**Single-axis linear test stage with touch-panel controller**

**Who needs it and why**
- Materials groups that test flexible electronics want to stretch, bow and press small samples over and over on the bench, without a computer.
- They also build their own experiments on the moving side, so it must take exchangeable fixtures.

**Samples and motion**
- Pull: 200 N. Rigid samples are out of scope.
- Sample: up to 50 mm wide and 3 mm thick.
- Grips close to 5 mm or less.
- Travel: at least 90 mm between the limits, at 100 mm/s.
- Position steps: 0.05 mm or finer.
- Payload lying centred on the moving side: 30 kg.
- Samples stay isolated from the frame, for resistance readings below 50 V.

**Size and place**
- Stage: at most 360 x 100 x 110 mm, cables aside.
- Controller: at most 350 x 250 x 200 mm.
- Whole set: under 9 kg, so that one person can move it.
- Dry, clean laboratory; unattended cycling for eight hours at a time.

**Power and safety**
- 230 V mains, GB 1002 socket, at most 150 W.
- Mains voltage stays in the controller; the stage's frame is earthed.
- An emergency stop within reach of the samples cuts the motor's power. Releasing it must not restart motion.

**Making and cost**
- 50 sets a year.
- Aim: 900 euros a set for parts and labour.
- The maker is a small machine shop. It has no press brake and no budget for moulds or dies, and one fitter builds each set with hand tools.

**Design reasoning**

### What the samples and the payload ask

The worst working case is 200 N on the grips at 100 mm/s. The second is 30 kg, or 300 N, on the carriage at mid-span. The third is a fault: the motor stalls against something solid. The thrust parts must survive that one too.

### One motor for force, speed and fine steps

| Choice | Alternative | Why it loses |
|---|---|---|
| 16 x 5 ball screw | Belt on a 40 mm-per-turn pulley | 40/200 = 0.2 mm a full step; the brief wants 0.05 |
| | 16 x 4 trapezoidal screw | Needs 1,500 rpm, and its sliding nut wears into play during day-long cycling |
| Motor in line | Motor beside the base | 80 + 57 = 137 mm wide; the limit is 100 |
| Two round rods | Two profiled rails | They need a straight machined seat along the base; rods need only bores in the end plates |
| Steps counted from a home switch | Encoder | Adds cost, against the price aim |
| Routed laminate box | Folded steel box | Bending and painting would be bought out |

A 5 mm lead gives 5/200 = 0.025 mm a full step and 1,200 rpm at 100 mm/s. The 200 N pull needs 200 x 0.005/(2π x 0.9) = 0.18 N m. A NEMA 23 stepper with 1.8 N m holding torque should keep about a quarter of it at that speed on 24 V. That is 0.45 N m, or roughly 500 N of thrust, still to be tested.

At a stall the thrust is 1.8 x 2π x 0.9/0.005 = 2,000 N.

### Fitting the nut between the rods

The rods are 12 mm in diameter, 28 mm either side of the screw and 2 mm below it. A common 48 mm nut flange needs 24 mm of radius, but the base lies only 18 mm below the axis. I use a plain 28 x 40 cylindrical nut. It sits against a web in the carriage block, a key stops it turning, and it stands 0.3 mm proud so that a screwed cap clamps it.

The sample pulls 27 mm above the screw, so it tips the carriage with 200 x 0.027 = 5.4 N m. Two long ball bushes, 57 mm each, take this.

With 150 N on each rod, a pinned span of 204 mm sags 150 x 204³/(48 x 206,000 x 1,018) = 0.13 mm. The nut is fixed in the carriage, so as the rods sag, the screw takes part of the load sideways. Its share, and the nut's life under it, must be worked out before release; if the nut can't bear it, thicker rods or rails must replace these.

### Where the thrust goes

A double-row angular-contact bearing holds the screw near the motor. Its 4.3 kN static rating is twice the stall thrust. It stands 0.5 mm proud of its seat, so the retainer always clamps it. The far bearing floats, so the screw can grow.

Two 5 mm dowels carry the thrust from the bearing plate into the base's 1.8 mm skin: 1,000/(5 x 1.8) = 111 MPa each at a stall, friction ignored. The skin yields at about 170 MPa.

An Oldham coupling joins the shafts and takes up the offset between motor and screw.

### Grips that nearly touch

The end plate is 10 mm thick and would keep the grips apart. The carriage plate therefore overhangs its block by 10 mm and passes 1 mm above the end plate. The grips close to 2 mm at the end switch and open to 103 mm.

Each clamp strip has two M4 screws 60 mm apart, which leaves 56 mm between them for the sample. The screws reach 8 mm into brass inserts, and a 3 mm sample still leaves 5 mm engaged.

Carriage plate and jaw are phenolic laminate, which insulates the sample. The carriage screws' heads lie 0.5 mm below the surface.

Four M5 screws on 30 x 60 mm hold the carriage plate. A spare plate with the same pattern goes with each set as the start of the user's own fixture.

### Stopping before the stops

Each switch trips 2 mm before its hard stop. Rotor and screw, about 5.5 x 10⁻⁵ kg m² together, act like 5.5 x 10⁻⁵ x (2π/0.005)² = 87 kg at the carriage; payload and carriage add 31 kg. Braking takes (87 + 31) x 0.1²/(2 x 500) = 0.0012 m, or 1.2 mm. Spring plungers work the switches and give way if the carriage runs on.

### Pieces and how they are made

At 50 a year nothing pays for tooling, so the pieces are cut from stock.

| Pieces | Material | Process and what it asks |
|---|---|---|
| Base | Aluminium 6063-T6 | Slotted profile, sawn and milled to length; its core holes become screw threads |
| Motor, bearing and end plates, carriage block | Aluminium 6061-T6 | Milled, black anodised; related bores in one setting |
| Retainer, nut cap | Aluminium 7075-T6 | Milled; thin plates that may see a stall |
| Coupling hubs | Aluminium 7075-T6 | Turned, then milled |
| Guide rods | Hardened shaft steel | Sawn, faced, tapped in the soft core |
| Bush keepers | Steel DC01 | Laser-cut |
| Coupling disc, striker | Acetal | Turned and slotted; milled |
| Jaw, carriage plates, strips | Phenolic laminate | Milled, with flat faces and straight edges |
| Box | Phenolic laminate | Routed; end panels slide into grooves without screws |
| Controller board, its cover | FR4; acrylic | Etched and soldered; laser-cut |

A solid steel base of the same outline would weigh 2.5 kg against 0.3 kg for the profile, and take the set to 10 kg. A 15 mm laminate strip tops the motor plate.

### The control box and its leads

Motor driver, panel and controller draw 3 + 0.4 + 0.1 = 3.5 A at 24 V, or 84 W, so one 150 W supply serves all. Air enters low in one end panel and leaves by slots higher in the rear wall.

One wrapped harness carries motor, switch and earth cores to the slide. The end switch's lead runs in the base's covered rear slot, and no cable moves with the carriage. The stop button has its own small box on a 0.6 m lead. It breaks the driver's 24 V and also signals the controller.

### Building and servicing it

1. Bushes go into the carriage block, and the block goes over the nut without taking the nut off its screw.
2. The fixed bearing and its plate go on the screw, and the plate's dowels then drop into the base.
3. Motor plate, rods and end plate follow. Each plate is tightened with the carriage run to that end of its travel.
4. The motor enters through its pilot bore with one hub and the disc already on. Four screws release it again.
5. Jaws, switches and leads come last. The box is wired before its lid closes.

Grease reaches the nut through a plugged hole in the block's front.

### Check against the brief

No set may be released without a cover over grips and screw that cuts the motor's power when it opens and restarts nothing when it closes; the model below doesn't have it yet.

| Target | Verdict |
|---|---|
| 200 N pull | Drive has 2.5 times the need by estimate; grip slip to be tested |
| Sample 50 x 3 mm | Met: 56 mm between screws, 5 mm of thread left |
| Grips to 5 mm | Met: 2 mm |
| Travel 90 mm | Met: 101 mm between switches |
| 100 mm/s | To be tested under load |
| 0.05 mm steps | Met in one direction: 0.025 mm; on reversing, the play of nut and coupling comes on top and has to be measured. If it spoils the step, the nut must be ordered preloaded |
| 30 kg payload | To be tested: the rods alone would sag 0.13 mm, but screw and nut take part of the load sideways, which has to be calculated first |
| Exchangeable fixtures | Met without the cover: four screws, spare plate supplied; with it, room for fixtures and payload to be worked out |
| Isolated samples | To be tested; laminate on both sides |
| Stage size | Met without the cover: 317 x 90 x 95 mm; missed with one that also takes the payload, as 30 kg of steel fills 3.8 litres and the limit leaves 45 x 100 x 360 mm, or 1.6 litres, above the carriage plate. The buyer must settle the cover's size before release |
| Controller size | Met: 300 x 220 x 175 mm, with cable gland and spare plate |
| Under 9 kg | 7.8 kg estimated without the cover; to be weighed with it |
| 230 V, GB 1002, 150 W | Met: 84 W at 24 V, before supply losses, for which the limit leaves 66 W |
| Mains contained, frame earthed | Met by layout; earth path to be tested |
| Emergency stop | Met for reach, as the 0.6 m lead spans the 0.5 m or so from box to grips, and for cutting power; no restart to be tested with the software |
| Eight-hour cycling, dry laboratory | Box heat and wear to be tested |
| 50 a year, no moulds or dies, one fitter | Met: stock material, bought parts and screws |
| 900 euros | Not costed: parts and labour must be priced before release; rods, the missing encoder and the laminate box serve it, the cover adds to it |

Weak spots, of which I accept only the last; the cover must cure two:

- The bushes reach their static moment at an estimated 800 N on the grips, well under a stall. Rigid samples must stay off this machine. The carriage plate must also become 1 mm shorter, with its clamp strip set back as far, or a stall at the hard stop could run through the grips; they would still close to 3 mm.
- Lost steps go unnoticed until the next homing. Opening the cover to change a sample lets the carriage shift uncounted too, and homing would then pull the new sample out to 103 mm; how to notice lost steps and find the position with a sample clamped is still to be worked out before release, with an encoder if nothing cheaper serves.
- The screw is uncovered, which suits only a clean bench. At 1,200 rpm it can also catch hair or a sleeve.
- The grips meet just as the carriage reaches its hard stop, and with 500 N or more behind them they can crush fingers.
- The power supply's screws engage only 1.6 mm, because its maker allows no more than 2; the four of them hold 480 g.

design.py (build123d, millimetres) builds the pieces and their assembly, and ends with product, the parts list, where each made piece names the folder of its shop programs. Its other words: bodies: what moves as one, the first standing still; joins: how the copies of a body hold; joints: a tree, each at 0 in the pose drawn; flexible: thin and springy; stops: copies that meet at the end of a range; couples: gears, screws, belts and cables; followers: pushed along until they touch; cables: drawn only; order: each copy with the way it comes from, and how far; show: about six seconds of the product at work; carries: the load of its use; yearly: how many are made in a year; spec: the ratings, loads, sizes and flows of such a product; drives: what moves each axis; tools: tool points with their payload; unit: two parts of one bought reducer or screw. Part 1 of 3:

FILE: design.py
"""Benchtop ball-screw stage with sample jaws, and its touch-panel control box."""
import math

from build123d import *


UP = (Align.CENTER, Align.CENTER, Align.MIN)
DOWN = (Align.CENTER, Align.CENTER, Align.MAX)


def corners(x, y):
    return [(i * x, j * y) for i, j in ((-1, -1), (1, -1), (1, 1), (-1, 1))]


# ---- Metric screws and their holes
PITCH = {2: 0.4, 2.5: 0.45, 3: 0.5, 4: 0.7, 5: 0.8, 6: 1.0}
TAP_DRILL = {2: 1.6, 2.5: 2.05, 3: 2.5, 4: 3.3, 5: 4.2, 6: 5.0}
CLEARANCE = {2.5: 2.9, 3: 3.4, 4: 4.5, 5: 5.5, 6: 6.6}
COUNTERBORE = {2.5: 5, 3: 6, 4: 7.5, 5: 9}
CAP_HEAD = {2: (3.8, 1.5), 2.5: (4.5, 2), 3: (5.5, 2.5), 4: (7, 3), 5: (8.5, 4), 6: (10, 5)}  # ISO 4762: head, key
PAN_HEAD = {3: (5.6, 2.4), 4: (8, 3.1)}  # ISO 7045: head, height
SUNK_KEY = {3: 2, 4: 2.5, 5: 3}  # ISO 10642
SUNK_HEAD = 2.24  # ISO 10642: head over thread diameter
M3_FLATS = 5.5
RUN_OUT = 2  # pitches of drilled hole under a blind thread
LEAD_IN = 0.5

# ---- The slide. Stations run along the screw from the base's motor end; the plates have their origin on the screw's axis.
SLIDE_AT = (383, -67)  # of station 0, from the middle of the box
WIDTH = 80
AXIS_H = 38
PLATE_T = 10

BASE_L, BASE_H, BASE_R = 200, 20, 1.5  # 20-series slot 6 profile, 20 x 80
CELL = 20
CELLS = [(k - 1.5) * CELL for k in range(4)]
SLOT_HALF = [(3.1, -1), (3.1, 1.8), (5.5, 1.8), (5.5, 3.4), (2.8, 6.1)]  # half width, depth
VOID_HALF = [(2.8, -8.2), (2.8, -6.1), (6.1, -2.8), (6.1, 2.8), (2.8, 6.1), (2.8, 8.2)]  # between the cells
DIE_R = 0.4
BASE_TAP = 14  # M5 in the core holes
BASE_HOLES = [(x, BASE_H / 2 - AXIS_H) for x in CELLS]
M5_HEAD_DEPTH = 5.5

ROD_D = 12
ROD_SEAT, END_SEAT, ROD_TAP = 4, 8, 12  # depths in motor plate, end plate and rod
ROD_L = ROD_SEAT + BASE_L + END_SEAT
RODS = [(-28, -2), (28, -2)]

MOTOR_S, MOTOR_L, MOTOR_PILOT, MOTOR_PITCH = 57, 76, 38.1, 47.14  # NEMA 23
MOTOR_FLANGE, MOTOR_FRONT, MOTOR_REAR = 5, 18, 12
MOTOR_CORNER, MOTOR_FLUTE = 4, 10
MOTOR_COVER_D, MOTOR_COVER_T = 52, 1
ROTOR_D = 35
SHAFT_D, SHAFT_L, SHAFT_FLAT = 8, 21, 3.5
BOOT_AT, BOOT_D, BOOT_L = MOTOR_REAR / 2 + 1 - MOTOR_L, 8.8, 7
TIE_AT, TIE_W, TIE_T, TIE_HEAD = 5.4, 2.5, 1, (4, 4.6)  # round the boot's nose, from the motor's side
MOTOR_HOLES = corners(MOTOR_PITCH / 2, MOTOR_PITCH / 2)
MOTOR_PLATE_H = 67
PILOT_BORE = MOTOR_PILOT + 0.1
EARTH_H, EARTH_TAP, LUG_T, LUG_L = 46, 6.5, 0.8, 11  # earth point on the rear edge, masked when anodised

HUB_D, HUB_L = 20, 8
TONGUE_W, TONGUE_H, TONGUE_PLAY = 5, 3.5, 0.04  # Oldham tongues
DISC_T, DISC_BORE, DISC_GAP = 8.8, 9, 0.1
DISC_SLOT = TONGUE_H + DISC_GAP
SLIT_W, CLAMP_R, CLAMP_SEAT = 1, 6.8, 2.5
COUPLING_AT = -5
COUPLING_END = COUPLING_AT + 2 * (HUB_L + DISC_GAP) + DISC_T

SUPPORT_AT, SUPPORT_T, SUPPORT_H = 26, 15, 35  # the bearing plate
SUPPORT_MIDDLE = SUPPORT_AT + SUPPORT_T / 2
SUPPORT_FEET, SUPPORT_HEAD_DEPTH = (CELLS[0], CELLS[-1]), SLOT_HALF[-1][1]  # two M5 from below, their heads on the base's solid cores
DOWELS, DOWEL_D, DOWEL_L, DOWEL_IN = (-CELL, CELL), 5, 12, 8  # they carry the thrust into the base
DOWEL_PRESS, DOWEL_SLIP, DOWEL_DRILL = 4.98, 5.02, (4.8, 9)  # reamed in the plate and in the base; drill and depth
SUPPORT_ROD_HOLE = 12.1
FIXED = (10, 30, 14, 15.8)  # 3200 double-row angular contact bearing: bore, outside, width, inner ring
SHOULDER_T, SHOULDER_BORE = 1.5, 25  # on the carriage side
FIXED_END = SUPPORT_AT + SUPPORT_T - SHOULDER_T
FIXED_AT = FIXED_END - FIXED[2]  # it stands 0.5 proud of its seat, so that the retainer always nips it
RETAINER, RETAINER_T = (40, 32, 5), 4
RETAINER_HOLES, RETAINER_TAP = corners(14.5, 11.5), 6.5
LOCK_NUT, LOCK_SLOT = (18, 13.5, 4), 2  # DIN 981 KM0: outside, face, width; depth of its slots
TAB_WASHER, TAB_W, TABS = (21, 13.5, 1), 3, 9  # DIN 5406 MB0: over the tabs, face, thickness
LOCK_NUT_AT = FIXED_AT - TAB_WASHER[2] - LOCK_NUT[2]

END_PLATE_H = 54
FLOATING = (10, 26, 8, 15.1)  # 6000 deep groove bearing
FLOATING_AT = BASE_L + PLATE_T - FLOATING[2]
JAW_HOLES = [(x, y) for y in (-16, 10) for x in (-16, 16)]

SCREW_D, LEAD, BALL_TRACK, BALL_CIRCLE = 16, 5, 3.3, 16.3
COLLAR_D, COLLAR_L = 13, 1.5
SCREW_SPAN = FLOATING_AT - FIXED_END  # shoulder to shoulder
JOURNAL_L, DRIVE_END_L, TAIL_L = FIXED_END - COUPLING_END, HUB_L, 11
JOURNAL_PLAIN, TAB_WAY_W = FIXED[2] - 1, TAB_W + 0.2  # beyond it, M10 x 0.75 with a keyway for the washer's tab
TAIL_GROOVE = (9.6, 1.1)  # DIN 471 for a 10 mm shaft
NUT_D, NUT_L, NUT_KEYWAY, NUT_GROOVE = 28, 40, 2.4, (9, 4, 0.5)  # stock cylindrical nut; its grease groove: from the end, width, depth
KEY_W, KEY_L = 4, 16  # DIN 6885 A
M4_HEAD_DEPTH = 4.5

BLOCK_AT, BLOCK_L, BLOCK_H = 148, 50, 34
NUT_AT, SCREW_WAY = 6.5, 18  # the nut seats on a web at the motor side
NUT_CAP, NUT_CAP_T, NUT_NIP, CAP_SLOT_W = (34, 33, 3), 3, 0.3, 41  # the nut stands proud of the slot's floor
CAP_SLOT_AT = NUT_AT + NUT_L - NUT_NIP
NUT_HOLES, NUT_TAP = corners(12.5, 12), 8
KEY_AT = NUT_AT + NUT_L / 2
GREASE_AT, GREASE_DEPTH, GREASE_TAP = (-WIDTH / 2, 12, NUT_AT + NUT_GROOVE[0]), 33, 6.5  # M5 with a plug, to the nut's groove
BUSH_D, BUSH_L = 21, 57  # LM12LUU: its two ball rows take the sample's tipping moment
BUSH_AT = (BLOCK_L - BUSH_L) / 2
BUSH_SPAN, BUSH_GROOVE = 46, (20, 1.3)  # over its grooves; their root and width
KEEPER_D, KEEPER_T, KEEPER_BITE, KEEPER_POCKET = 10, 1.2, 20.1, 12  # a keeper lies in each bush's first groove
KEEPER_TAP, KEEPER_REACH, KEEPER_TURNS = 6, 14, (35, 215)  # its screw, from the bush's axis
KEEPER_SEAT = BUSH_AT + (BUSH_L - BUSH_SPAN + BUSH_GROOVE[1] + KEEPER_T) / 2
KEEPERS = [(x + KEEPER_REACH * math.cos(math.radians(turn)), y + KEEPER_REACH * math.sin(math.radians(turn))) for (x, y), turn in zip(RODS, KEEPER_TURNS)]
BUSH_ROOM = (BUSH_D + 0.6, 0.5 - BUSH_AT)  # in the end plate
STOP_SCREWS, STOP_SCREW_H, STOP_SCREW_TAP = [(16, 12), (-16, -12)], 4, 9.5  # two M4 heads on the block's motor side
BLOCK_TOP = AXIS_H + BLOCK_H / 2

SHEET = 10  # the phenolic sheet of jaws and box
GRIP_H = BLOCK_TOP + SHEET
TABLE_L = 60  # the carriage plate
SCREW_ROWS = (-30, 30)
TABLE_HOLES = [(x, y) for x in (10, 40) for y in SCREW_ROWS]
MOVING_STRIP_W, FIXED_STRIP_W, CLAMP_HEAD_DEPTH = 12, 10, 4
TOP_STRIP_H, TOP_STRIP_TAP = 15, 11
INSERT_M, INSERT_L, INSERT_TAP = 6, 8, 12
JAW_AT, JAW_T, JAW_H = BASE_L + PLATE_T, 20, 95
JAW_HEAD_DEPTH, JAW_RELIEF = 9, (FLOATING[1] + 1, 4.5)

STRIKER_FROM, STRIKER_L, STRIKER_H, STRIKER_T, STRIKER_R = 2, 42, 20, 10, 1
STRIKER_SCREWS, STRIKER_DROP, STRIKER_TAP, M3_HEAD_DEPTH = (20, 32), 5, 7, 3.5
SWITCH_L, SWITCH_H, SWITCH_T, SWITCH_FOOT = 19.8, 10.2, 6.4, 2.9
SWITCH_HOLES, SWITCH_TABS, SWITCH_TAB_L, SWITCH_TAP = (-4.75, 4.75), (-8, 0.8, 8), 6.4, 4.5
LEVER_PIVOT, LEVER_L, LEVER_W, LEVER_LIFT, LEVER_SWING = (-8.6, 7.6), 16, 3.6, 12.5, 10.5
ROLLER_D, ROLLER_RISE, PLUNGER_X = 4.8, 3.4, -2.5
SWITCH_TRIP = 14.8  # of the roller's top above the holes, at 0.5 N
HOME_SWITCH = (3, -2)  # from the bearing plate's face, above the axis
END_SWITCH, END_SWITCH_TAP = HOME_SWITCH, 6.5  # the same on the fixed jaw

OPEN = SUPPORT_AT + SUPPORT_T + STOP_SCREW_H - BLOCK_AT  # the stop screws meet the bearing plate
SHUT = BASE_L - BLOCK_AT - BLOCK_L  # the block meets the end plate
OVERRUN = 2  # from trip to stop; braking from 100 mm/s with the payload takes 1.2

# The tappets are spring plungers, stiffer than the switches: past the trip the lever gives 0.8, and then the pin gives the rest.
TAPPET_L, TAPPET_PIN_D, TAPPET_STROKE, TAPPET_TAP = 15, 1, 3, 15
TAPPET_DROP, TAPPET_SIDE = 12, 3.5
TAPPETS = [((STRIKER_FROM + end, TAPPET_DROP, TAPPET_SIDE), (way, 0, 0)) for end, way in ((0, -1), (STRIKER_L, 1))]
TAPPET_OUT = [BLOCK_AT + OPEN + OVERRUN + STRIKER_FROM - (SUPPORT_AT + HOME_SWITCH[0] + SWITCH_TRIP),
              JAW_AT + END_SWITCH[0] - SWITCH_TRIP - (BLOCK_AT + SHUT - OVERRUN + STRIKER_FROM + STRIKER_L)]

# ---- The control box, about the middle of its underside
BOX_L, BOX_W, BOX_H = 300, 200, 165
FOOT_D, FOOT_H, FOOT_RECESS, FEET = 12, 3.5, (12.5, 2.5), corners(138, 78)
FLOOR_AT = FOOT_H - FOOT_RECESS[1]
FLOOR_TOP = FLOOR_AT + SHEET
WALL_H = BOX_H - SHEET - FLOOR_TOP
WALL_Y = (BOX_W - SHEET) / 2
LID_SCREWS, LID_TAP = (-100, 0, 100), 17
FLOOR_SCREWS, FLOOR_SCREW_IN, FLOOR_TAP = (-120, -40, 40, 120), 0.5, 12
LID_HOLES = [(x, y) for y in (-WALL_Y, WALL_Y) for x in LID_SCREWS]
FLOOR_HOLES = [(x, side * (WALL_Y - FLOOR_SCREW_IN)) for side in (-1, 1) for x in FLOOR_SCREWS]
PANEL_T, PANEL_X, PANEL_PLAY = 5, BOX_L / 2 - 5, 0.2
PANEL_TONGUE_T, PANEL_TONGUE_L = 4, 3.5  # rebated from inside, so that the fit doesn't hang on the sheet's thickness
GROOVE_W, GROOVE_DEPTH, GROOVE_X = PANEL_TONGUE_T + PANEL_PLAY, 3, PANEL_X - PANEL_TONGUE_T / 2
PANEL_W, PANEL_H = BOX_W - 2 * (SHEET - GROOVE_DEPTH) - PANEL_PLAY, WALL_H - PANEL_PLAY
PANEL_THIN = 2  # wall left at rocker and grommet
VENT_W, VENT_L = 5, 36
WALL_VENTS = [(14 * k, 100) for k in range(-5, 6)]
PANEL_VENTS = [(14 * k, 25) for k in range(-5, 6)]
PANEL_VENT_L = 26

HMI_L, HMI_W, HMI_BEZEL, HMI_DEPTH = 200.4, 146.5, 6, 28
HMI_CUT = (192, 138, 3.5)  # panel cut-out of a 7 inch touch panel
SCREEN, TOUCH_WINDOW, SCREEN_T = (154, 86), (166, 100), 5.2
HMI_CLAMPS, HMI_SLOT_AT = corners(60, 73), 20
HMI_SERIAL, HMI_POWER = (-40, -45), (10, -45)
SPARE_AT = (HMI_L / 2 + 0.2, 7)

ROCKER_AT, ROCKER_CUT, ROCKER_POCKET = (69, 97), (13, 19.4), (21, 29, 4)  # across the panel, above its foot
ROCKER_RIM, ROCKER_DEPTH, ROCKER_TABS, ROCKER_TAB_L, ROCKER_TILT = (21, 15, 2), 12.5, (-7, 0, 7), 7.5, 10
CORNER_RELIEF = 1.5  # drilled at the corners of the rocker's cut-out, under its rim
GROMMET_AT, GROMMET_HOLE, GROMMET_D, GROMMET_POCKET = (50, 15), 16, 19, 24
CORD_RISE, HARNESS_RISE = 3.8, -3.3  # their holes, from the grommet's middle
GROMMET_SLIT = 0.2  # the harness is laid in with its plug on

# The stop button presses down, in a box of its own. It is stowed behind the control box; at work it stands beside the jaws, on its 0.6 m lead
STOP_AT, STOP_BOX, STOP_BOX_R, STOP_BOX_WALL, STOP_BASE_H = (40, 135), (68, 53), 5, 2.5, 27  # side, height
STOP_BOX_SCREWS, STOP_BOX_GRIP, STOP_BOX_TAP = corners(28, 28), 4, 10
STOP_HOLE = 22.3  # IEC 60947-5-1 22 mm button
STOP_LEAD_D, STOP_LEAD_H, STOP_LEAD_AT = 6, 14, (108, 19)  # above the bench at the button; along the rear wall and above its foot
GLAND_D, GLAND_PITCH, GLAND_THREAD, GLAND_FLATS, GLAND_H = 12, 1.5, 8, 15, 20  # M12 x 1.5

PSU_AT, PSU, PSU_STEP, PSU_PITCH = (-55, -36), (159, 97, 30), 17, 9.5
PSU_HOLES, PSU_GRIP = corners(58.5, 38.5), 4.4  # floor left under the heads: an M3 x 6 enters 1.6, where the supply's maker allows 2
PSU_POLES = [(k + 0.5) * PSU_PITCH + 3 - PSU[1] / 2 for k in range(7)]  # L, N, earth, -V, -V, +V, +V
DRIVER_AT, DRIVER, DRIVER_FOOT, DRIVER_CASE_L = (40, 70), (118, 34, 75.5), 3, 102
DRIVER_HOLES = [(-56, 0), (56, 0)]
DRIVER_PLUGS, DRIVER_PLUG_Y, DRIVER_PLUG_H, POLE = (-30, 28), -5, 12, 5.08  # signal, power
RAIL_AT, RAIL_L, RAIL_W, RAIL_H = (80, -56), 60, 35, 7.5  # EN 60715 TS 35
RAIL_HOLES = [(0, -24), (0, 24)]
FUSE_TERMINAL, TERMINAL, END_CLAMP, WIRE_ENTRY = (58, 8, 55), (43, 6, 47), (43, 6, 32), 24  # length, width, height
RAIL_PLACES = {"first": -16, "live": -9, "neutral": -2, "earth": 4, "bond": 10, "last": 16}
BOARD_AT, BOARD, BOARD_R = (-80, 52), (100, 60, 1.6), 3
BOARD_HOLES, BOARD_HOLE = corners(45, 25), 3.2
STANDOFF_L, COVER_POST_L, STANDOFF_STUD = 10, 20, 6
SOCKETS, SOCKET_Y, SOCKET_PITCH, SOCKET_H = {"Power": (-30, 2), "Serial": (-14, 3), "Pulse": (4, 4), "Limit": (25, 5)}, -23, 2.5, 10  # x, poles
COVER_T, COVER_NOTCH = 2, (76, 14)
CORD_D, HARNESS_D = 6, 7
PLUG_AT, PLUG_TURN, PLUG_FACE, PLUG_L, PLUG_BOOT = (-240, 500), 135, (34, 32, 9), 22, 22
CLIP_T, CLIP_W, CLIP_REACH, CLIP_WASHER = 1.2, 10, 8, (4.3, 9, 0.8)
CORD_GRIP, HARNESS_GRIP = CORD_D - 1, HARNESS_D - 1  # each clip is a size under its cable, and takes the pull
CORD_CLIP, HARNESS_CLIP = (121, -8), (98, 38)
CLIP_HOLES = [(CORD_CLIP[0] - CORD_GRIP / 2 - CLIP_REACH, CORD_CLIP[1]), (HARNESS_CLIP[0], HARNESS_CLIP[1] - HARNESS_GRIP / 2 - CLIP_REACH)]
WRAP_PITCH, WRAP_EDGE = 10, 1.2  # of the harness's spiral wrap

# ---- The slide's own leads: a branch of the harness to a clip on the motor plate, then a sleeve in the base's rear slot to a clip on the jaw
BRANCH_D, SLEEVE_D, LEAD_WAY_H = 5, 3.5, BASE_H / 2
BRANCH_GRIP, SLEEVE_GRIP, CLIP_TAP = 4, 3, 10
BRANCH_SCREW, SLEEVE_SCREW = [(WIDTH / 2, LEAD_WAY_H + grip / 2 + CLIP_REACH - AXIS_H, t / 2) for grip, t in ((BRANCH_GRIP, PLATE_T), (SLEEVE_GRIP, JAW_T))]
SLOT_COVER_L, SLOT_COVER_W, SLOT_COVER_T, SLOT_COVER_BARB = 130, 8, 0.8, 0.4


def shifted(points, by):
    return [(x + by[0], y + by[1]) for x, y in points]


def facing(way, points):
    """Hole mouths at the points, on a face that looks that way."""
    return Locations(*[Plane(origin=point, z_dir=way).location for point in points])


def on_top(points, z):
    return facing((0, 0, 1), [(x, y, z) for x, y in points])


def underneath(points):
    return facing((0, 0, -1), [(x, y, 0) for x, y in points])


def bore(d, depth):
    Cylinder(d / 2, depth, align=DOWN, mode=Mode.SUBTRACT)


def seat(d, depth):
    bore(d, depth)
    Cone(d / 2, d / 2 + LEAD_IN, LEAD_IN, align=DOWN, mode=Mode.SUBTRACT)


def tapped(m, depth):
    bore(m, depth)
    bore(TAP_DRILL[m], depth + RUN_OUT * PITCH[m])


def counterbored(m, head_depth, depth):
    bore(CLEARANCE[m], depth)
    bore(COUNTERBORE[m], head_depth)


def countersunk(m, depth):
    bore(CLEARANCE[m], depth)
    Cone(m / 2, SUNK_HEAD * m / 2, (SUNK_HEAD - 1) * m / 2, align=DOWN, mode=Mode.SUBTRACT)


# ---------------------------------------------------------------- the slide's frame
def base_section():
    slot = [(w, BASE_H / 2 - d) for w, d in SLOT_HALF]
    with BuildSketch() as section:
        Rectangle(WIDTH, BASE_H)
        with Locations(*[Location((x, 0), turn) for x in CELLS for turn in (0, 180)], Location((CELLS[0], 0), 90), Location((CELLS[-1], 0), -90)):
            Polygon(*[(-x, y) for x, y in slot], *slot[::-1], align=None, mode=Mode.SUBTRACT)
        with GridLocations(CELL, 0, len(CELLS) - 1, 1):
            Polygon(*VOID_HALF, *[(-x, -y) for x, y in VOID_HALF], align=None, mode=Mode.SUBTRACT)
        by_reach = section.vertices().sort_by_distance((0, 0, 0))
        fillet(by_reach[:-4], DIE_R)
        fillet(section.vertices().sort_by_distance((0, 0, 0))[-4:], BASE_R)
        with GridLocations(CELL, 0, len(CELLS), 1):
            Circle(TAP_DRILL[5] / 2, mode=Mode.SUBTRACT)
    return section.sketch


def make_base():
    cores = [(x, 0) for x in CELLS]
    with BuildPart() as base:
        extrude(base_section(), amount=BASE_L, dir=(0, 0, 1))
        with on_top(cores, BASE_L):
            bore(5, BASE_TAP)
        with underneath(cores):
            bore(5, BASE_TAP)
        with facing((0, -1, 0), [(x, -BASE_H / 2, SUPPORT_MIDDLE) for x in SUPPORT_FEET]):
            counterbored(5, SUPPORT_HEAD_DEPTH, BASE_H)
        with facing((0, 1, 0), [(x, BASE_H / 2, SUPPORT_MIDDLE) for x in DOWELS]):
            bore(DOWEL_SLIP, BASE_H / 2)
    return base.part


def make_motor_plate():
    with BuildPart() as plate:
        with Locations((0, MOTOR_PLATE_H / 2 - AXIS_H)):
            Box(WIDTH, MOTOR_PLATE_H, PLATE_T, align=UP)
        with underneath([(0, 0)]):
            seat(PILOT_BORE, PLATE_T)  # NEMA 23 pilot
        with underneath(MOTOR_HOLES):
            bore(4, PLATE_T)
        with underneath(BASE_HOLES):
            counterbored(5, M5_HEAD_DEPTH, PLATE_T)
        with underneath(RODS):
            countersunk(5, PLATE_T)
        with on_top(RODS, PLATE_T):
            seat(ROD_D, ROD_SEAT)
        with facing((0, 1, 0), [(x, MOTOR_PLATE_H - AXIS_H, PLATE_T / 2) for x in SCREW_ROWS]):
            tapped(4, TOP_STRIP_TAP)
        with facing((1, 0, 0), [(WIDTH / 2, EARTH_H - AXIS_H, PLATE_T / 2)]):
            tapped(3, EARTH_TAP)
        with facing((1, 0, 0), [BRANCH_SCREW]):
            tapped(4, CLIP_TAP)
    return plate.part


def make_bearing_plate():
    foot = BASE_H - AXIS_H
    with BuildPart() as plate:
        with Locations((0, foot + SUPPORT_H / 2)):
            Box(WIDTH, SUPPORT_H, SUPPORT_T, align=UP)
        with underneath([(0, 0)]):
            seat(FIXED[1], SUPPORT_T - SHOULDER_T)
            bore(SHOULDER_BORE, SUPPORT_T)
        with underneath(RETAINER_HOLES):
            tapped(3, RETAINER_TAP)
        with on_top(RODS, SUPPORT_T):
            seat(SUPPORT_ROD_HOLE, SUPPORT_T)
        with facing((0, -1, 0), [(x, foot, SUPPORT_T / 2) for x in SUPPORT_FEET]):
            bore(5, RODS[0][1] - foot)
        with facing((0, -1, 0), [(x, foot, SUPPORT_T / 2) for x in DOWELS]):
            bore(DOWEL_PRESS, DOWEL_IN)
            bore(*DOWEL_DRILL)
        with facing((1, 0, 0), [(WIDTH / 2, HOME_SWITCH[1] + y, HOME_SWITCH[0]) for y in SWITCH_HOLES]):
            tapped(2, SWITCH_TAP)
    return plate.part


def clamp_plate(outline, way, thickness, holes):
    with BuildPart() as plate:
        with BuildSketch():
            RectangleRounded(*outline)
            Circle(way / 2, mode=Mode.SUBTRACT)
        extrude(amount=thickness)
        with on_top(holes, thickness):
            countersunk(3, thickness)
    return plate.part


def make_retainer():
    return clamp_plate(RETAINER, SHOULDER_BORE, RETAINER_T, RETAINER_HOLES)


def make_end_plate():
    with BuildPart() as plate:
        with Locations((0, END_PLATE_H / 2 - AXIS_H)):
            Box(WIDTH, END_PLATE_H, PLATE_T, align=UP)
        with underneath([(0, 0)]):
            seat(FLOATING[1], PLATE_T)
        with underneath(RODS):
            bore(*BUSH_ROOM)
            bore(CLEARANCE[5], PLATE_T)
        with facing((0, 0, -1), [(x, y, BUSH_ROOM[1]) for x, y in RODS]):
            seat(ROD_D, END_SEAT - BUSH_ROOM[1])
        with on_top(BASE_HOLES, PLATE_T):
            counterbored(5, M5_HEAD_DEPTH, PLATE_T)
        with on_top(JAW_HOLES, PLATE_T):
            bore(5, PLATE_T)
    return plate.part


def make_guide_rod():
    with BuildPart() as rod:
        Cylinder(ROD_D / 2, ROD_L, align=UP)
        chamfer(rod.edges().filter_by(GeomType.CIRCLE), LEAD_IN)
        with on_top([(0, 0)], ROD_L):
            tapped(5, ROD_TAP)
        with underneath([(0, 0)]):
            tapped(5, ROD_TAP)
    return rod.part


# ---------------------------------------------------------------- carriage and jaws
def make_carriage_block():
    with BuildPart() as block:
        Box(WIDTH, BLOCK_H, BLOCK_L, align=UP)
        with Locations((0, 0, CAP_SLOT_AT)):
            Box(CAP_SLOT_W, BLOCK_H, BLOCK_L - CAP_SLOT_AT, align=UP, mode=Mode.SUBTRACT)
            seat(NUT_D, CAP_SLOT_AT - NUT_AT)
            bore(SCREW_WAY, CAP_SLOT_AT)
        with on_top(NUT_HOLES, CAP_SLOT_AT):
            tapped(3, NUT_TAP)
        with BuildSketch(Plane.XZ):  # the key drops in from above, and the carriage plate shuts it in
            with Locations((0, KEY_AT)):
                SlotOverall(KEY_L, KEY_W, rotation=90)
        extrude(amount=-BLOCK_H / 2, mode=Mode.SUBTRACT)
        with facing((-1, 0, 0), [GREASE_AT]):
            bore(5, GREASE_TAP)
            bore(TAP_DRILL[5], GREASE_DEPTH)
        with underneath(RODS):
            seat(BUSH_D, BLOCK_L)
        with underneath(KEEPERS):
            bore(KEEPER_POCKET, KEEPER_SEAT)
            tapped(3, KEEPER_SEAT + KEEPER_TAP)
        with underneath(STOP_SCREWS):
            tapped(4, STOP_SCREW_TAP)
        with facing((0, 1, 0), [(y, BLOCK_H / 2, x) for x, y in TABLE_HOLES]):
            bore(5, BLOCK_H / 2)
        with facing((1, 0, 0), [(WIDTH / 2, BLOCK_H / 2 - STRIKER_DROP, z) for z in STRIKER_SCREWS]):
            tapped(3, STRIKER_TAP)
    return block.part


def make_nut_cap():
    return clamp_plate(NUT_CAP, SCREW_WAY, NUT_CAP_T, NUT_HOLES)


def make_bush_keeper():
    with BuildPart() as keeper:
        with BuildSketch():
            Circle(KEEPER_D / 2)
            Circle(CLEARANCE[3] / 2, mode=Mode.SUBTRACT)
            with Locations((-KEEPER_REACH, 0)):
                Circle(KEEPER_BITE / 2, mode=Mode.SUBTRACT)
        extrude(amount=KEEPER_T)
    return keeper.part


def make_carriage_plate():
    with BuildPart() as plate:
        with Locations((TABLE_L / 2, 0)):
            Box(TABLE_L, WIDTH, SHEET, align=UP)
        with on_top(TABLE_HOLES, SHEET):
            counterbored(5, M5_HEAD_DEPTH, SHEET)
        with on_top([(TABLE_L - MOVING_STRIP_W / 2, y) for y in SCREW_ROWS], SHEET):
            bore(INSERT_M, SHEET)
    return plate.part


def make_spare_plate():
    with BuildPart() as plate:
        with Locations((BLOCK_L / 2, 0)):
            Box(BLOCK_L, WIDTH, SHEET, align=UP)
        with on_top(TABLE_HOLES, SHEET):
            counterbored(5, M5_HEAD_DEPTH, SHEET)
        with on_top([(BLOCK_L / 2, y) for y in SCREW_ROWS], SHEET):
            bore(4, SHEET)
    return plate.part


def strip(width, height, head_depth):
    with BuildPart() as bar:
        Box(width, WIDTH, height, align=UP)
        with on_top([(0, y) for y in SCREW_ROWS], height):
            counterbored(4, head_depth, height)
    return bar.part


def make_moving_clamp_strip():
    return strip(MOVING_STRIP_W, SHEET, CLAMP_HEAD_DEPTH)


def make_fixed_clamp_strip():
    return strip(FIXED_STRIP_W, SHEET, CLAMP_HEAD_DEPTH)


def make_motor_plate_strip():
    return strip(PLATE_T, TOP_STRIP_H, M4_HEAD_DEPTH)


def make_fixed_jaw():
    with BuildPart() as jaw:
        with Locations((0, JAW_H / 2 - AXIS_H)):
            Box(WIDTH, JAW_H, JAW_T, align=UP)
        with Locations((0, (GRIP_H + JAW_H) / 2 - AXIS_H)):  # the ledge lies level with the carriage plate
            Box(WIDTH, JAW_H - GRIP_H, FIXED_STRIP_W, align=UP, mode=Mode.SUBTRACT)
        with on_top(JAW_HOLES, JAW_T):
            counterbored(5, JAW_HEAD_DEPTH, JAW_T)
        with underneath([(0, 0)]):  # room for the screw's end, and for its bearing to float
            bore(*JAW_RELIEF)
        with underneath(RODS):  # over the heads of the rods' screws
            bore(COUNTERBORE[5], M5_HEAD_DEPTH)
        with facing((1, 0, 0), [(WIDTH / 2, END_SWITCH[1] + y, END_SWITCH[0]) for y in SWITCH_HOLES]):
            tapped(2, END_SWITCH_TAP)
        with facing((1, 0, 0), [SLEEVE_SCREW]):
            tapped(4, CLIP_TAP)
        with facing((0, 1, 0), [(x, GRIP_H - AXIS_H, FIXED_STRIP_W / 2) for x in SCREW_ROWS]):
            tapped(INSERT_M, INSERT_TAP)
    return jaw.part


def make_striker():
    with BuildPart() as striker:
        with BuildSketch():
            with Locations((STRIKER_FROM + STRIKER_L / 2, STRIKER_H / 2)):
                RectangleRounded(STRIKER_L, STRIKER_H, STRIKER_R)
        extrude(amount=STRIKER_T)
        with on_top([(x, STRIKER_DROP) for x in STRIKER_SCREWS], STRIKER_T):
            counterbored(3, M3_HEAD_DEPTH, STRIKER_T)
        for point, way in TAPPETS:
            with facing(way, [point]):
                tapped(3, TAPPET_TAP)
    return striker.part


# ---------------------------------------------------------------- coupling
def make_coupling_hub():
    with BuildPart() as hub:
        Cylinder(HUB_D / 2, HUB_L + TONGUE_H, align=UP)
        with Locations(*[(0, side * (HUB_D + TONGUE_W - TONGUE_PLAY) / 2, HUB_L) for side in (-1, 1)]):
            Box(HUB_D, HUB_D, TONGUE_H, align=UP, mode=Mode.SUBTRACT)
        with underneath([(0, 0)]):
            seat(SHAFT_D, HUB_L)
        with on_top([(0, 0)], HUB_L + TONGUE_H):  # the tongue clears the other shaft's end
            bore(DISC_BORE, TONGUE_H)
        with Locations((0, HUB_D / 2)):
            Box(SLIT_W, HUB_D, HUB_L, align=UP, mode=Mode.SUBTRACT)
        with facing((1, 0, 0), [(HUB_D / 2, CLAMP_R, HUB_L / 2)]):  # the clamp screw crosses the slit
            counterbored(2.5, HUB_D / 2 - CLAMP_SEAT, HUB_D / 2)
            bore(2.5, HUB_D)
        with Locations((CLAMP_SEAT, CLAMP_R, HUB_L / 2)):  # the head's seat is open to the rim
            Box(HUB_D, HUB_D, COUNTERBORE[2.5], align=(Align.MIN, Align.MIN, Align.CENTER), mode=Mode.SUBTRACT)
        with facing((0, -1, 0), [(0, -HUB_D / 2, HUB_L / 2)]):  # set screw on the shaft's flat
            bore(3, HUB_D / 2)
    return hub.part


def make_coupling_disc():
    with BuildPart() as disc:
        Cylinder(HUB_D / 2, DISC_T, align=UP)
        Box(HUB_D, TONGUE_W, DISC_SLOT, align=UP, mode=Mode.SUBTRACT)
        with Locations((0, 0, DISC_T)):
            Box(TONGUE_W, HUB_D, DISC_SLOT, align=DOWN, mode=Mode.SUBTRACT)
            bore(DISC_BORE, DISC_T)
    return disc.part


# ---------------------------------------------------------------- control box
def make_box_floor():
    with BuildPart() as floor:
        Box(BOX_L, BOX_W, SHEET, align=UP)
        with underneath(FEET):
            bore(*FOOT_RECESS)
        with underneath(FLOOR_HOLES):
            countersunk(4, SHEET)
        with underneath(shifted(PSU_HOLES, PSU_AT)):
            counterbored(3, SHEET - PSU_GRIP, SHEET)
        with underneath(shifted(DRIVER_HOLES, DRIVER_AT) + shifted(RAIL_HOLES, RAIL_AT) + CLIP_HOLES):
            bore(4, SHEET)
        with underneath(shifted(BOARD_HOLES, BOARD_AT)):
            bore(3, SHEET)
    return floor.part


def long_wall(vents, glands):
    """Lies on its outer face, with its foot on y = 0."""
    with BuildPart() as wall:
        with BuildSketch():
            Rectangle(BOX_L, WALL_H, align=(Align.CENTER, Align.MIN))
            if vents:
                with Locations(*vents):
                    SlotOverall(VENT_L, VENT_W, rotation=90, mode=Mode.SUBTRACT)
            if glands:
                with Locations(*glands):
                    Circle(GLAND_D / 2, mode=Mode.SUBTRACT)
        extrude(amount=SHEET)
        with Locations((-GROOVE_X, WALL_H / 2, SHEET), (GROOVE_X, WALL_H / 2, SHEET)):
            Box(GROOVE_W, WALL_H, GROOVE_DEPTH, align=DOWN, mode=Mode.SUBTRACT)
        with facing((0, 1, 0), [(x, WALL_H, SHEET / 2) for x in LID_SCREWS]):
            tapped(6, LID_TAP)
        with facing((0, -1, 0), [(x, 0, SHEET / 2 + FLOOR_SCREW_IN) for x in FLOOR_SCREWS]):
            tapped(4, FLOOR_TAP)
    return wall.part


def make_front_wall():
    return long_wall([], [])


def make_rear_wall():
    return long_wall(WALL_VENTS, [STOP_LEAD_AT])


def panel_rebates():
    with Locations((0, PANEL_H / 2)):
        with GridLocations(PANEL_W - PANEL_TONGUE_L, 0, 2, 1):
            Box(PANEL_TONGUE_L, PANEL_H, PANEL_T - PANEL_TONGUE_T, align=UP, mode=Mode.SUBTRACT)


def make_switch_panel():
    """Lies on its inner face, with its foot on y = 0."""
    with BuildPart() as panel:
        with BuildSketch():
            Rectangle(PANEL_W, PANEL_H, align=(Align.CENTER, Align.MIN))
            with Locations(ROCKER_AT):
                Rectangle(*ROCKER_CUT, mode=Mode.SUBTRACT)
                with GridLocations(*ROCKER_CUT, 2, 2):
                    Circle(CORNER_RELIEF / 2, mode=Mode.SUBTRACT)
            with Locations(GROMMET_AT):
                Circle(GROMMET_HOLE / 2, mode=Mode.SUBTRACT)
        extrude(amount=PANEL_T)
        with BuildSketch():
            with Locations(ROCKER_AT):
                RectangleRounded(*ROCKER_POCKET)
            with Locations(GROMMET_AT):
                Circle(GROMMET_POCKET / 2)
        extrude(amount=PANEL_T - PANEL_THIN, mode=Mode.SUBTRACT)
        panel_rebates()
    return panel.part


def make_vent_panel():
    """Lies on its inner face, with its foot on y = 0."""
    with BuildPart() as panel:
        with BuildSketch():
            Rectangle(PANEL_W, PANEL_H, align=(Align.CENTER, Align.MIN))
            with Locations(*PANEL_VENTS):
                SlotOverall(PANEL_VENT_L, VENT_W, rotation=90, mode=Mode.SUBTRACT)
        extrude(amount=PANEL_T)
        panel_rebates()
    return panel.part


def make_lid():
    with BuildPart() as lid:
        with BuildSketch():
            Rectangle(BOX_L, BOX_W)
            RectangleRounded(*HMI_CUT, mode=Mode.SUBTRACT)
        extrude(amount=SHEET)
        with on_top(LID_HOLES, SHEET):
            bore(CLEARANCE[6], SHEET)
    return lid.part


def make_controller_board():
    with BuildPart() as board:
        with BuildSketch():
            RectangleRounded(*BOARD[:2], BOARD_R)
            with Locations(*BOARD_HOLES):
                Circle(BOARD_HOLE / 2, mode=Mode.SUBTRACT)
        extrude(amount=BOARD[2])
    return board.part


def make_board_cover():
    with BuildPart() as cover:
        with BuildSketch():
            RectangleRounded(*BOARD[:2], BOARD_R)
            with Locations((0, -BOARD[1] / 2)):  # room for the plugs
                RectangleRounded(COVER_NOTCH[0], 2 * COVER_NOTCH[1], BOARD_R, mode=Mode.SUBTRACT)
            with Locations(*BOARD_HOLES):
                Circle(CLEARANCE[3] / 2, mode=Mode.SUBTRACT)
        extrude(amount=COVER_T)
    return cover.part


# ---------------------------------------------------------------- bought: drive and guides
def motor_section(room):
    """The frame behind the flange, fluted at the corners for the screw heads."""
    with BuildSketch() as section:
        Rectangle(MOTOR_S, MOTOR_S)
        with GridLocations(MOTOR_S, MOTOR_S, 2, 2):
            Rectangle(2 * MOTOR_FLUTE, 2 * MOTOR_FLUTE, mode=Mode.SUBTRACT)
        fillet(section.vertices(), MOTOR_CORNER)
        Circle(room / 2, mode=Mode.SUBTRACT)
    return section.sketch


def make_motor_front_cap():
    with BuildPart() as cap:
        Box(MOTOR_S, MOTOR_S, MOTOR_FLANGE, align=DOWN)
        fillet(cap.edges().filter_by(Axis.Z), MOTOR_CORNER)
        extrude(motor_section(ROTOR_D), amount=MOTOR_FRONT, dir=(0, 0, -1))
        Cylinder(MOTOR_PILOT / 2, 1.6, align=UP)
        Hole(SHAFT_D / 2 + 0.05)
        with Locations(*MOTOR_HOLES):
            bore(5, MOTOR_FLANGE)
    return cap.part


def make_motor_stator():
    with BuildPart() as stator:
        extrude(Pos(Z=-MOTOR_FRONT) * motor_section(ROTOR_D + 0.4), amount=MOTOR_L - MOTOR_FRONT - MOTOR_REAR, dir=(0, 0, -1))
        chamfer([edge for face in stator.faces().filter_by(Plane.XY) for edge in face.outer_wire().edges()], 0.4)
    return stator.part


def make_motor_rear_cap():
    with BuildPart() as cap:
        extrude(Pos(Z=-MOTOR_L) * motor_section(SHAFT_D + 0.1), amount=MOTOR_REAR, dir=(0, 0, 1))
        chamfer(cap.faces().sort_by(Axis.Z)[0].outer_wire().edges(), 0.8)
    return cap.part


def make_motor_rear_cover():
    with BuildPart() as cover:
        with Locations((0, 0, -MOTOR_L)):
            Cylinder(MOTOR_COVER_D / 2, MOTOR_COVER_T, align=DOWN)
            bore(2 * SHAFT_D, MOTOR_COVER_T)
    return cover.part


def make_motor_rotor():
    with BuildPart() as rotor:
        with Locations((0, 0, SHAFT_L)):
            Cylinder(SHAFT_D / 2, SHAFT_L + MOTOR_L - 3, align=DOWN)
        chamfer(rotor.edges().filter_by(GeomType.CIRCLE), LEAD_IN)
        with Locations((0, 0, -MOTOR_FRONT - 0.1)):
            Cylinder(ROTOR_D / 2, MOTOR_L - MOTOR_FRONT - MOTOR_REAR - 0.2, align=DOWN)
        with Locations((0, -SHAFT_FLAT - SHAFT_D / 2, SHAFT_L)):
            Box(SHAFT_D, SHAFT_D, 15, align=DOWN, mode=Mode.SUBTRACT)
    return rotor.part


def make_motor_lead_boot():
    with BuildPart() as boot:
        with facing((1, 0, 0), [(MOTOR_S / 2, 0, BOOT_AT)]):
            Box(9, 9, 3, align=UP)
            Cylinder(BOOT_D / 2, BOOT_L, align=UP)
    return boot.part


def make_cable_tie():
    with BuildPart() as tie:
        Cylinder(BOOT_D / 2 + TIE_T, TIE_W)
        with Locations(((BOOT_D + TIE_T + TIE_HEAD[0]) / 2, 0)):
            Box(*TIE_HEAD, TIE_HEAD[1])
            Box(TIE_T, TIE_HEAD[1], TIE_W, mode=Mode.SUBTRACT)
        Hole(BOOT_D / 2)
    return tie.part


def make_ball_screw():
    """Rolled 16 x 5, right hand. The shoulder for the fixed bearing lies on z = 0."""
    with BuildPart() as track:
        with BuildLine() as one_turn:
            Helix(LEAD, LEAD, BALL_CIRCLE / 2)
        with BuildSketch(Plane.XZ):
            with Locations((BALL_CIRCLE / 2, 0)):
                Circle(BALL_TRACK / 2)
        sweep(path=one_turn.line, is_frenet=True)
    with BuildPart() as screw:
        with Locations((0, 0, COLLAR_L)):
            Cylinder(SCREW_D / 2, SCREW_SPAN - 2 * COLLAR_L, align=UP, rotation=(0, 0, 90))
        for turn in range(-1, int(SCREW_SPAN / LEAD) + 1):
            with Locations((0, 0, turn * LEAD + 2)):
                add(track.part, mode=Mode.SUBTRACT)
        with Locations((0, 0, 0), (0, 0, SCREW_SPAN - COLLAR_L)):
            Cylinder(COLLAR_D / 2 - 0.1, COLLAR_L, align=UP)
        Cylinder(FIXED[0] / 2, JOURNAL_L, align=DOWN)
        Cylinder(SHAFT_D / 2, JOURNAL_L + DRIVE_END_L, align=DOWN)
        with Locations((0, 0, SCREW_SPAN)):
            Cylinder(FLOATING[0] / 2, TAIL_L, align=UP)
        ends = screw.edges().filter_by(GeomType.CIRCLE).sort_by(Axis.Z)
        chamfer([ends[0], ends[-1]], LEAD_IN)
        with Locations((SHAFT_FLAT + SHAFT_D / 2, 0, -JOURNAL_L)):
            Box(SHAFT_D, SHAFT_D, DRIVE_END_L, align=DOWN, mode=Mode.SUBTRACT)
            Box(SHAFT_D, TAB_WAY_W, JOURNAL_L - JOURNAL_PLAIN, align=UP, mode=Mode.SUBTRACT)
        with BuildSketch(Plane.XY.offset(SCREW_SPAN + FLOATING[2])):
            Circle(FLOATING[0])
            Circle(TAIL_GROOVE[0] / 2, mode=Mode.SUBTRACT)
        extrude(amount=TAIL_GROOVE[1], mode=Mode.SUBTRACT)
    return screw.part


def make_ball_nut():
    groove_at, groove_w, groove_depth = NUT_GROOVE
    with BuildPart() as nut:
        Cylinder(NUT_D / 2 - 0.01, NUT_L, align=UP)  # g6
        chamfer(nut.edges().filter_by(GeomType.CIRCLE), LEAD_IN)
        Hole(SCREW_D / 2 + 0.2)
        with Locations((0, 0, 1), (0, 0, NUT_L)):  # the wipers lie inside the ends
            bore((SCREW_D + NUT_D) / 2, 1)
        with BuildSketch(Plane.XZ.offset(-NUT_D / 2)):
            with Locations((0, NUT_L / 2)):
                SlotOverall(KEY_L, KEY_W, rotation=90)
        extrude(amount=NUT_KEYWAY, mode=Mode.SUBTRACT)
        with BuildSketch(Plane.XY.offset(groove_at)):
            Circle(NUT_D)
            Circle(NUT_D / 2 - groove_depth, mode=Mode.SUBTRACT)
        extrude(amount=groove_w / 2, both=True, mode=Mode.SUBTRACT)
        with facing((-1, 0, 0), [(-NUT_D / 2, 0, groove_at)]):  # from the groove to the balls
            bore(2, NUT_D / 2)
    return nut.part


def make_nut_key():
    with BuildPart() as key:
        with BuildSketch():
            SlotOverall(KEY_L - 0.2, KEY_W - 0.02)  # within its tolerances, h9 across
        extrude(amount=KEY_W)
    return key.part


def make_dowel():
    with BuildPart() as dowel:
        Cylinder(DOWEL_D / 2, DOWEL_L, align=DOWN)
        chamfer(dowel.edges().filter_by(GeomType.CIRCLE), LEAD_IN)
    return dowel.part


def ring(inside, outside, width, edge=0.0):
    with BuildPart() as part:
        Cylinder(outside / 2, width, align=UP)
        if edge:
            chamfer(part.edges().filter_by(GeomType.CIRCLE), edge)
        Hole(inside / 2)
    return part.part


def make_inner_ring(bearing):
    return ring(bearing[0], bearing[3], bearing[2])


def make_outer_ring(bearing):
    return ring(bearing[3] + 0.1, bearing[1], bearing[2], 0.3)


def make_lock_nut():
    outside, face, width = LOCK_NUT
    with BuildPart() as nut:
        Cylinder(outside / 2, width - 1, align=UP)
        with Locations((0, 0, width - 1)):
            Cone(outside / 2, face / 2, 1, align=UP)
        with PolarLocations(outside / 2, 4):
            Box(2 * LOCK_SLOT, TAB_W, width, align=UP, mode=Mode.SUBTRACT)
        Hole(FIXED[0] / 2)
    return nut.part


def make_tab_washer():
    """The nut lies under z = 0. The spare tabs are drawn flat"""
    outside, face, thickness = TAB_WASHER
    slot_floor = LOCK_NUT[0] / 2 - LOCK_SLOT
    with BuildPart() as washer:
        with BuildSketch():
            Circle(face / 2)
            with PolarLocations(0, TABS - 1, 360 / TABS, 360 - 360 / TABS):
                Rectangle(outside / 2, TAB_W, align=(Align.MIN, Align.CENTER))
            Rectangle(slot_floor + thickness, TAB_W, align=(Align.MIN, Align.CENTER))
            Circle(FIXED[0] / 2 + 0.05, mode=Mode.SUBTRACT)
            with Locations((SHAFT_FLAT + 0.05, 0)):  # the inner tab, in the journal's keyway
                Rectangle(2, TAB_W, align=(Align.MIN, Align.CENTER))
        extrude(amount=thickness)
        with Locations((slot_floor + thickness / 2, 0)):  # one tab is bent into a slot of the nut
            Box(thickness, TAB_W, outside / 2 - slot_floor, align=DOWN)
    return washer.part


def make_ball_bush():
    with BuildPart() as bush:
        Cylinder(BUSH_D / 2, BUSH_L, align=UP)
        chamfer(bush.edges().filter_by(GeomType.CIRCLE), 0.4)
        with BuildSketch(Plane.XY.offset((BUSH_L - BUSH_SPAN) / 2), Plane.XY.offset((BUSH_L + BUSH_SPAN) / 2 - BUSH_GROOVE[1])):
            Circle(BUSH_D)
            Circle(BUSH_GROOVE[0] / 2, mode=Mode.SUBTRACT)
        extrude(amount=BUSH_GROOVE[1], mode=Mode.SUBTRACT)
        Hole(ROD_D / 2 + 0.02)
    return bush.part


def make_shaft_circlip():
    inner = TAIL_GROOVE[0] / 2
    with BuildPart() as clip:
        with BuildSketch():
            with Locations((0, 0.4)):
                Circle(inner + 1.4)
            with Locations((-2.7, -5.9), (2.7, -5.9)):  # lugs for the pliers
                Circle(1.8)
                Circle(0.75, mode=Mode.SUBTRACT)
            Circle(inner, mode=Mode.SUBTRACT)
            Rectangle(2.4, 2 * inner, align=(Align.CENTER, Align.MAX), mode=Mode.SUBTRACT)
        extrude(amount=1)
    return clip.part


def make_foot():
    with BuildPart() as foot:
        Cone(FOOT_D * 0.42, FOOT_D / 2, FOOT_H, align=DOWN)
    return foot.part


# ---------------------------------------------------------------- bought: electrics
def make_limit_switch():
    top = SWITCH_H - SWITCH_FOOT
    with BuildPart() as case:
        with Locations((0, top - SWITCH_H / 2)):
            Box(SWITCH_L, SWITCH_H, SWITCH_T, align=UP)
        chamfer(case.edges().filter_by(Axis.Z), 0.4)
        with underneath([(x, 0) for x in SWITCH_HOLES]):
            bore(2.35, SWITCH_T)
        with Locations((PLUNGER_X, top - 1.4, SWITCH_T / 2)):
            Box(2.9, 2.8, 2.1, mode=Mode.SUBTRACT)
        with Locations((*LEVER_PIVOT, SWITCH_T / 2)):
            Cylinder(0.65, LEVER_W + 0.2, mode=Mode.SUBTRACT)
        with Locations(*[(x, -SWITCH_FOOT - SWITCH_TAB_L / 2, SWITCH_T / 2) for x in SWITCH_TABS]):  # COM, NO, NC
            Box(0.5, SWITCH_TAB_L, 3.2)
    return case.part


def make_limit_lever():
    under = (PLUNGER_X - LEVER_PIVOT[0]) * math.tan(math.radians(LEVER_LIFT)) + LEVER_PIVOT[1]
    with BuildPart() as lever:
        with Locations(Location((*LEVER_PIVOT, SWITCH_T / 2), (0, 0, LEVER_LIFT))):
            Cylinder(0.6, LEVER_W)
            with Locations((LEVER_L / 2, 0)):
                Box(LEVER_L, 0.3, LEVER_W)
            with Locations(*[(LEVER_L, ROLLER_RISE / 2 + 0.3, side * (LEVER_W / 2 - 0.15)) for side in (-1, 1)]):
                Box(2, ROLLER_RISE + 0.9, 0.3)
            with Locations((LEVER_L, ROLLER_RISE)):
                Cylinder(ROLLER_D / 2, LEVER_W - 0.6)
        with facing((0, 1, 0), [(PLUNGER_X, under - 0.1, SWITCH_T / 2)]):
            Cylinder(1, 2.5, align=DOWN)
    return lever.part


def make_touch_panel():
    """The bezel seats on the lid at z = 0."""
    with BuildPart() as panel:
        with BuildSketch():
            RectangleRounded(HMI_L, HMI_W, 4)
        extrude(amount=HMI_BEZEL)
        fillet(panel.edges().group_by(Axis.Z)[-1], 1.5)
        with BuildSketch(Plane.XY.offset(HMI_BEZEL)):  # the front foil lies inside a rim
            RectangleRounded(HMI_L - 6, HMI_W - 6, 2)
        extrude(amount=-0.4, mode=Mode.SUBTRACT)
        with Locations((0, 0, HMI_BEZEL)):
            Box(*TOUCH_WINDOW, HMI_BEZEL - SCREEN_T, align=DOWN, mode=Mode.SUBTRACT)
        Box(*SCREEN, SCREEN_T, align=UP, mode=Mode.SUBTRACT)
        with BuildSketch():
            RectangleRounded(HMI_CUT[0] - 1, HMI_CUT[1] - 1, 4)
        extrude(amount=-HMI_DEPTH)
        with Locations(*[(x, y, -HMI_SLOT_AT) for x, y in HMI_CLAMPS]):
            Box(10.2, 19, 3.1, align=UP, mode=Mode.SUBTRACT)
        with Locations((0, 30, -HMI_DEPTH)):  # vents
            with GridLocations(6, 0, 16, 1):
                Box(2, 30, 1.5, align=UP, mode=Mode.SUBTRACT)
        with Locations((*HMI_SERIAL, -HMI_DEPTH)):
            Box(17, 8, 6, align=UP, mode=Mode.SUBTRACT)
        with Locations((*HMI_POWER, -HMI_DEPTH)):
            Box(3 * POLE, 8, 6, align=UP, mode=Mode.SUBTRACT)
    return panel.part


def make_screen():
    with BuildPart() as screen:
        Box(*SCREEN, SCREEN_T, align=UP)
    return screen.part


def make_panel_clamp():
    """Its tongue, towards -y, hooks into the touch panel's side."""
    with BuildPart() as clamp:
        Box(10, 8, 6, align=UP)
        with Locations((0, -4.5)):
            Box(10, 10, 3, align=UP)
        Hole(2)
    return clamp.part


def make_serial_plug():
    with BuildPart() as plug:
        with BuildSketch(Plane.XZ):
            Polygon((-16, 0), (-16, -14), (-6, -32), (6, -32), (16, -14), (16, 0), align=None)
        extrude(amount=7.5, both=True)
        fillet(plug.edges().filter_by(Axis.Y), 1.5)
        Box(17, 8, 6, align=UP)
    return plug.part

def make_terminal_plug(poles):
    """Pluggable 5.08 screw terminal; the wires enter along -z."""
    with BuildPart() as plug:
        Box(poles * POLE, 13, DRIVER_PLUG_H, align=UP)
        Box(poles * POLE, 8, 6, align=DOWN)
        places = [(k - (poles - 1) / 2) * POLE for k in range(poles)]
        with on_top([(x, 0) for x in places], DRIVER_PLUG_H):
            Box(3.4, 4.4, 5, align=DOWN, mode=Mode.SUBTRACT)
        with facing((0, -1, 0), [(x, -6.5, DRIVER_PLUG_H - 4) for x in places]):
            bore(3.6, 2)
    return plug.part


def make_power_supply():
    length, width, height = PSU
    edge, middle = length / 2 - PSU_STEP, PSU_POLES[3]
    with BuildPart() as supply:
        Box(length, width, 1.5, align=UP)
        with Locations((-PSU_STEP / 2, 0)):
            Box(length - PSU_STEP, width, height, align=UP)
        with Locations((edge + PSU_STEP / 2 - 1, middle)):  # barrier terminals
            Box(PSU_STEP - 2, len(PSU_POLES) * PSU_PITCH, height - 13, align=UP)
            with GridLocations(0, PSU_PITCH, 1, len(PSU_POLES) + 1):
                Box(PSU_STEP - 2, 1.5, height - 5, align=UP)
        with on_top([(edge + PSU_STEP / 2, y) for y in PSU_POLES], height - 13):
            Cylinder(3.3, 2.5, align=UP)
        with Locations((-PSU_STEP / 2, 0, height)):
            with GridLocations(10, 10, 13, 8):
                bore(6, 1)
        with underneath(PSU_HOLES):
            bore(3, 3)
    return supply.part


def make_driver_heat_sink():
    length, width, height = DRIVER
    with BuildPart() as sink:
        Box(length, width, DRIVER_FOOT, align=UP)
        with Locations((0, 8.5)):
            Box(DRIVER_CASE_L, 3, height, align=UP)
        with Locations((0, width / 2 - 4)):
            with GridLocations(10, 0, 11, 1):
                Box(2, 8, height, align=UP)
        with underneath(DRIVER_HOLES):
            bore(CLEARANCE[4], DRIVER_FOOT)
    return sink.part


def make_driver_case():
    height = DRIVER[2]
    with BuildPart() as case:
        with Locations((0, DRIVER_PLUG_Y, DRIVER_FOOT)):
            Box(DRIVER_CASE_L, 24, height - DRIVER_FOOT, align=UP)
        with on_top([(x, DRIVER_PLUG_Y) for x in DRIVER_PLUGS], height):
            Box(6 * POLE, 8, 6, align=DOWN, mode=Mode.SUBTRACT)
        with Locations((-1, DRIVER_PLUG_Y, height)):  # switches for current and microsteps
            with GridLocations(2.54, 0, 8, 1):
                Box(1.5, 4, 1.5, align=DOWN, mode=Mode.SUBTRACT)
    return case.part


def make_mounting_rail():
    with BuildPart() as rail:
        Box(27, RAIL_L, RAIL_H, align=UP)
        with Locations((0, 0, RAIL_H)):
            Box(RAIL_W, RAIL_L, 1, align=DOWN)
            Box(25, RAIL_L, RAIL_H - 1, align=DOWN, mode=Mode.SUBTRACT)
        with underneath(RAIL_HOLES):
            bore(CLEARANCE[4], 1)
    return rail.part


def make_rail_block(size, wired=True):
    """A terminal or end clamp whose foot grips the rail's flanges."""
    length, width, height = size
    with BuildPart() as block:
        with Locations((0, 0, RAIL_H - 3)):
            Box(length, width, height - RAIL_H + 3, align=UP)
        chamfer(block.edges().filter_by(Axis.Y).group_by(Axis.Z)[-1], 9)
        with Locations((0, 0, RAIL_H)):
            Box(RAIL_W, width, 1, align=DOWN, mode=Mode.SUBTRACT)
            Box(RAIL_W - 3, width, 3, align=DOWN, mode=Mode.SUBTRACT)
        with on_top([(-7, 0), (7, 0)] if wired else [(0, 0)], height):
            bore(4, 8)
        for side in (-1, 1) if wired else ():
            with facing((side, 0, 0), [(side * length / 2, 0, WIRE_ENTRY)]):
                bore(4.8, 6)
    return block.part


def make_board_socket(poles):
    """Keyed 2.5 mm wire-to-board socket with its plug in it."""
    with BuildPart() as socket:
        Box((poles + 1) * SOCKET_PITCH, 5.8, 7, align=UP)
        Box(poles * SOCKET_PITCH + 0.8, 4.2, SOCKET_H, align=UP)
        with Locations((0, 0, SOCKET_H)):
            with GridLocations(SOCKET_PITCH, 0, poles, 1):
                Box(1.9, 2.4, 1, align=DOWN, mode=Mode.SUBTRACT)
    return socket.part


def make_rocker_housing():
    end = ROCKER_CUT[1] / 2
    with BuildPart() as housing:
        Box(*ROCKER_RIM, align=UP)
        chamfer(housing.faces().sort_by(Axis.Z)[-1].edges(), 0.5)
        Box(ROCKER_CUT[1] - 0.4, ROCKER_CUT[0] - 0.3, ROCKER_DEPTH, align=DOWN)
        with BuildSketch(Plane.XZ):  # snap wedges
            Polygon((end - 0.3, -PANEL_THIN), (end - 0.3, -8), (end + 0.5, -PANEL_THIN - 0.6), (end, -PANEL_THIN), align=None)
            mirror(about=Plane.YZ)
        extrude(amount=2.9, both=True)
        with Locations((0, 0, ROCKER_RIM[2])):
            Box(16.9, 11.3, 6.6, align=DOWN, mode=Mode.SUBTRACT)
        with Locations(Location((0, 0, 1), (90, 0, 0))):
            Cylinder(0.65, 12.2, mode=Mode.SUBTRACT)
        with Locations(*[(x, 0, -ROCKER_DEPTH) for x in ROCKER_TABS]):
            Box(0.8, 4.8, ROCKER_TAB_L, align=DOWN)
    return housing.part


def make_rocker():
    """Level, about its pivot."""
    r, slope = 8.3, math.tan(math.radians(ROCKER_TILT))
    with BuildPart() as rocker:
        with BuildSketch(Plane.XZ):
            Circle(r)
            Polygon((0, 1.3), (-r, 1.3 + r * slope), (-r, -2), (r, -2), (r, 1.3 + r * slope), align=None, mode=Mode.INTERSECT)
        extrude(amount=5.5, both=True)
        Cylinder(0.6, 12.1, rotation=(90, 0, 0))
    return rocker.part


def stop_box_shell(height):
    """Open towards +z."""
    side = STOP_BOX[0]
    with BuildPart() as shell:
        with BuildSketch():
            RectangleRounded(side, side, STOP_BOX_R)
        extrude(amount=height)
        fillet(shell.edges().group_by(Axis.Z)[0], 1.5)
        with BuildSketch(Plane.XY.offset(STOP_BOX_WALL)):
            RectangleRounded(side - 2 * STOP_BOX_WALL, side - 2 * STOP_BOX_WALL, STOP_BOX_R - STOP_BOX_WALL)
            with Locations(*STOP_BOX_SCREWS):
                RectangleRounded(10, 10, 3, mode=Mode.SUBTRACT)
        extrude(amount=height, mode=Mode.SUBTRACT)
    return shell.part


def make_stop_box_base():
    with BuildPart() as base:
        add(stop_box_shell(STOP_BASE_H))
        with on_top(STOP_BOX_SCREWS, STOP_BASE_H):
            bore(3, STOP_BOX_TAP)
        with facing((-1, 0, 0), [(-STOP_BOX[0] / 2, 0, STOP_LEAD_H)]):  # threaded entry
            Cylinder(GLAND_D - 2, GLAND_THREAD, align=DOWN)
            bore(GLAND_D, GLAND_THREAD)
    return base.part


def make_stop_box_lid():
    height = STOP_BOX[1] - STOP_BASE_H
    with BuildPart() as lid:
        add(stop_box_shell(height))
        Hole(STOP_HOLE / 2)
        with underneath(STOP_BOX_SCREWS):
            counterbored(3, height - STOP_BOX_GRIP, height)
    return lid.part
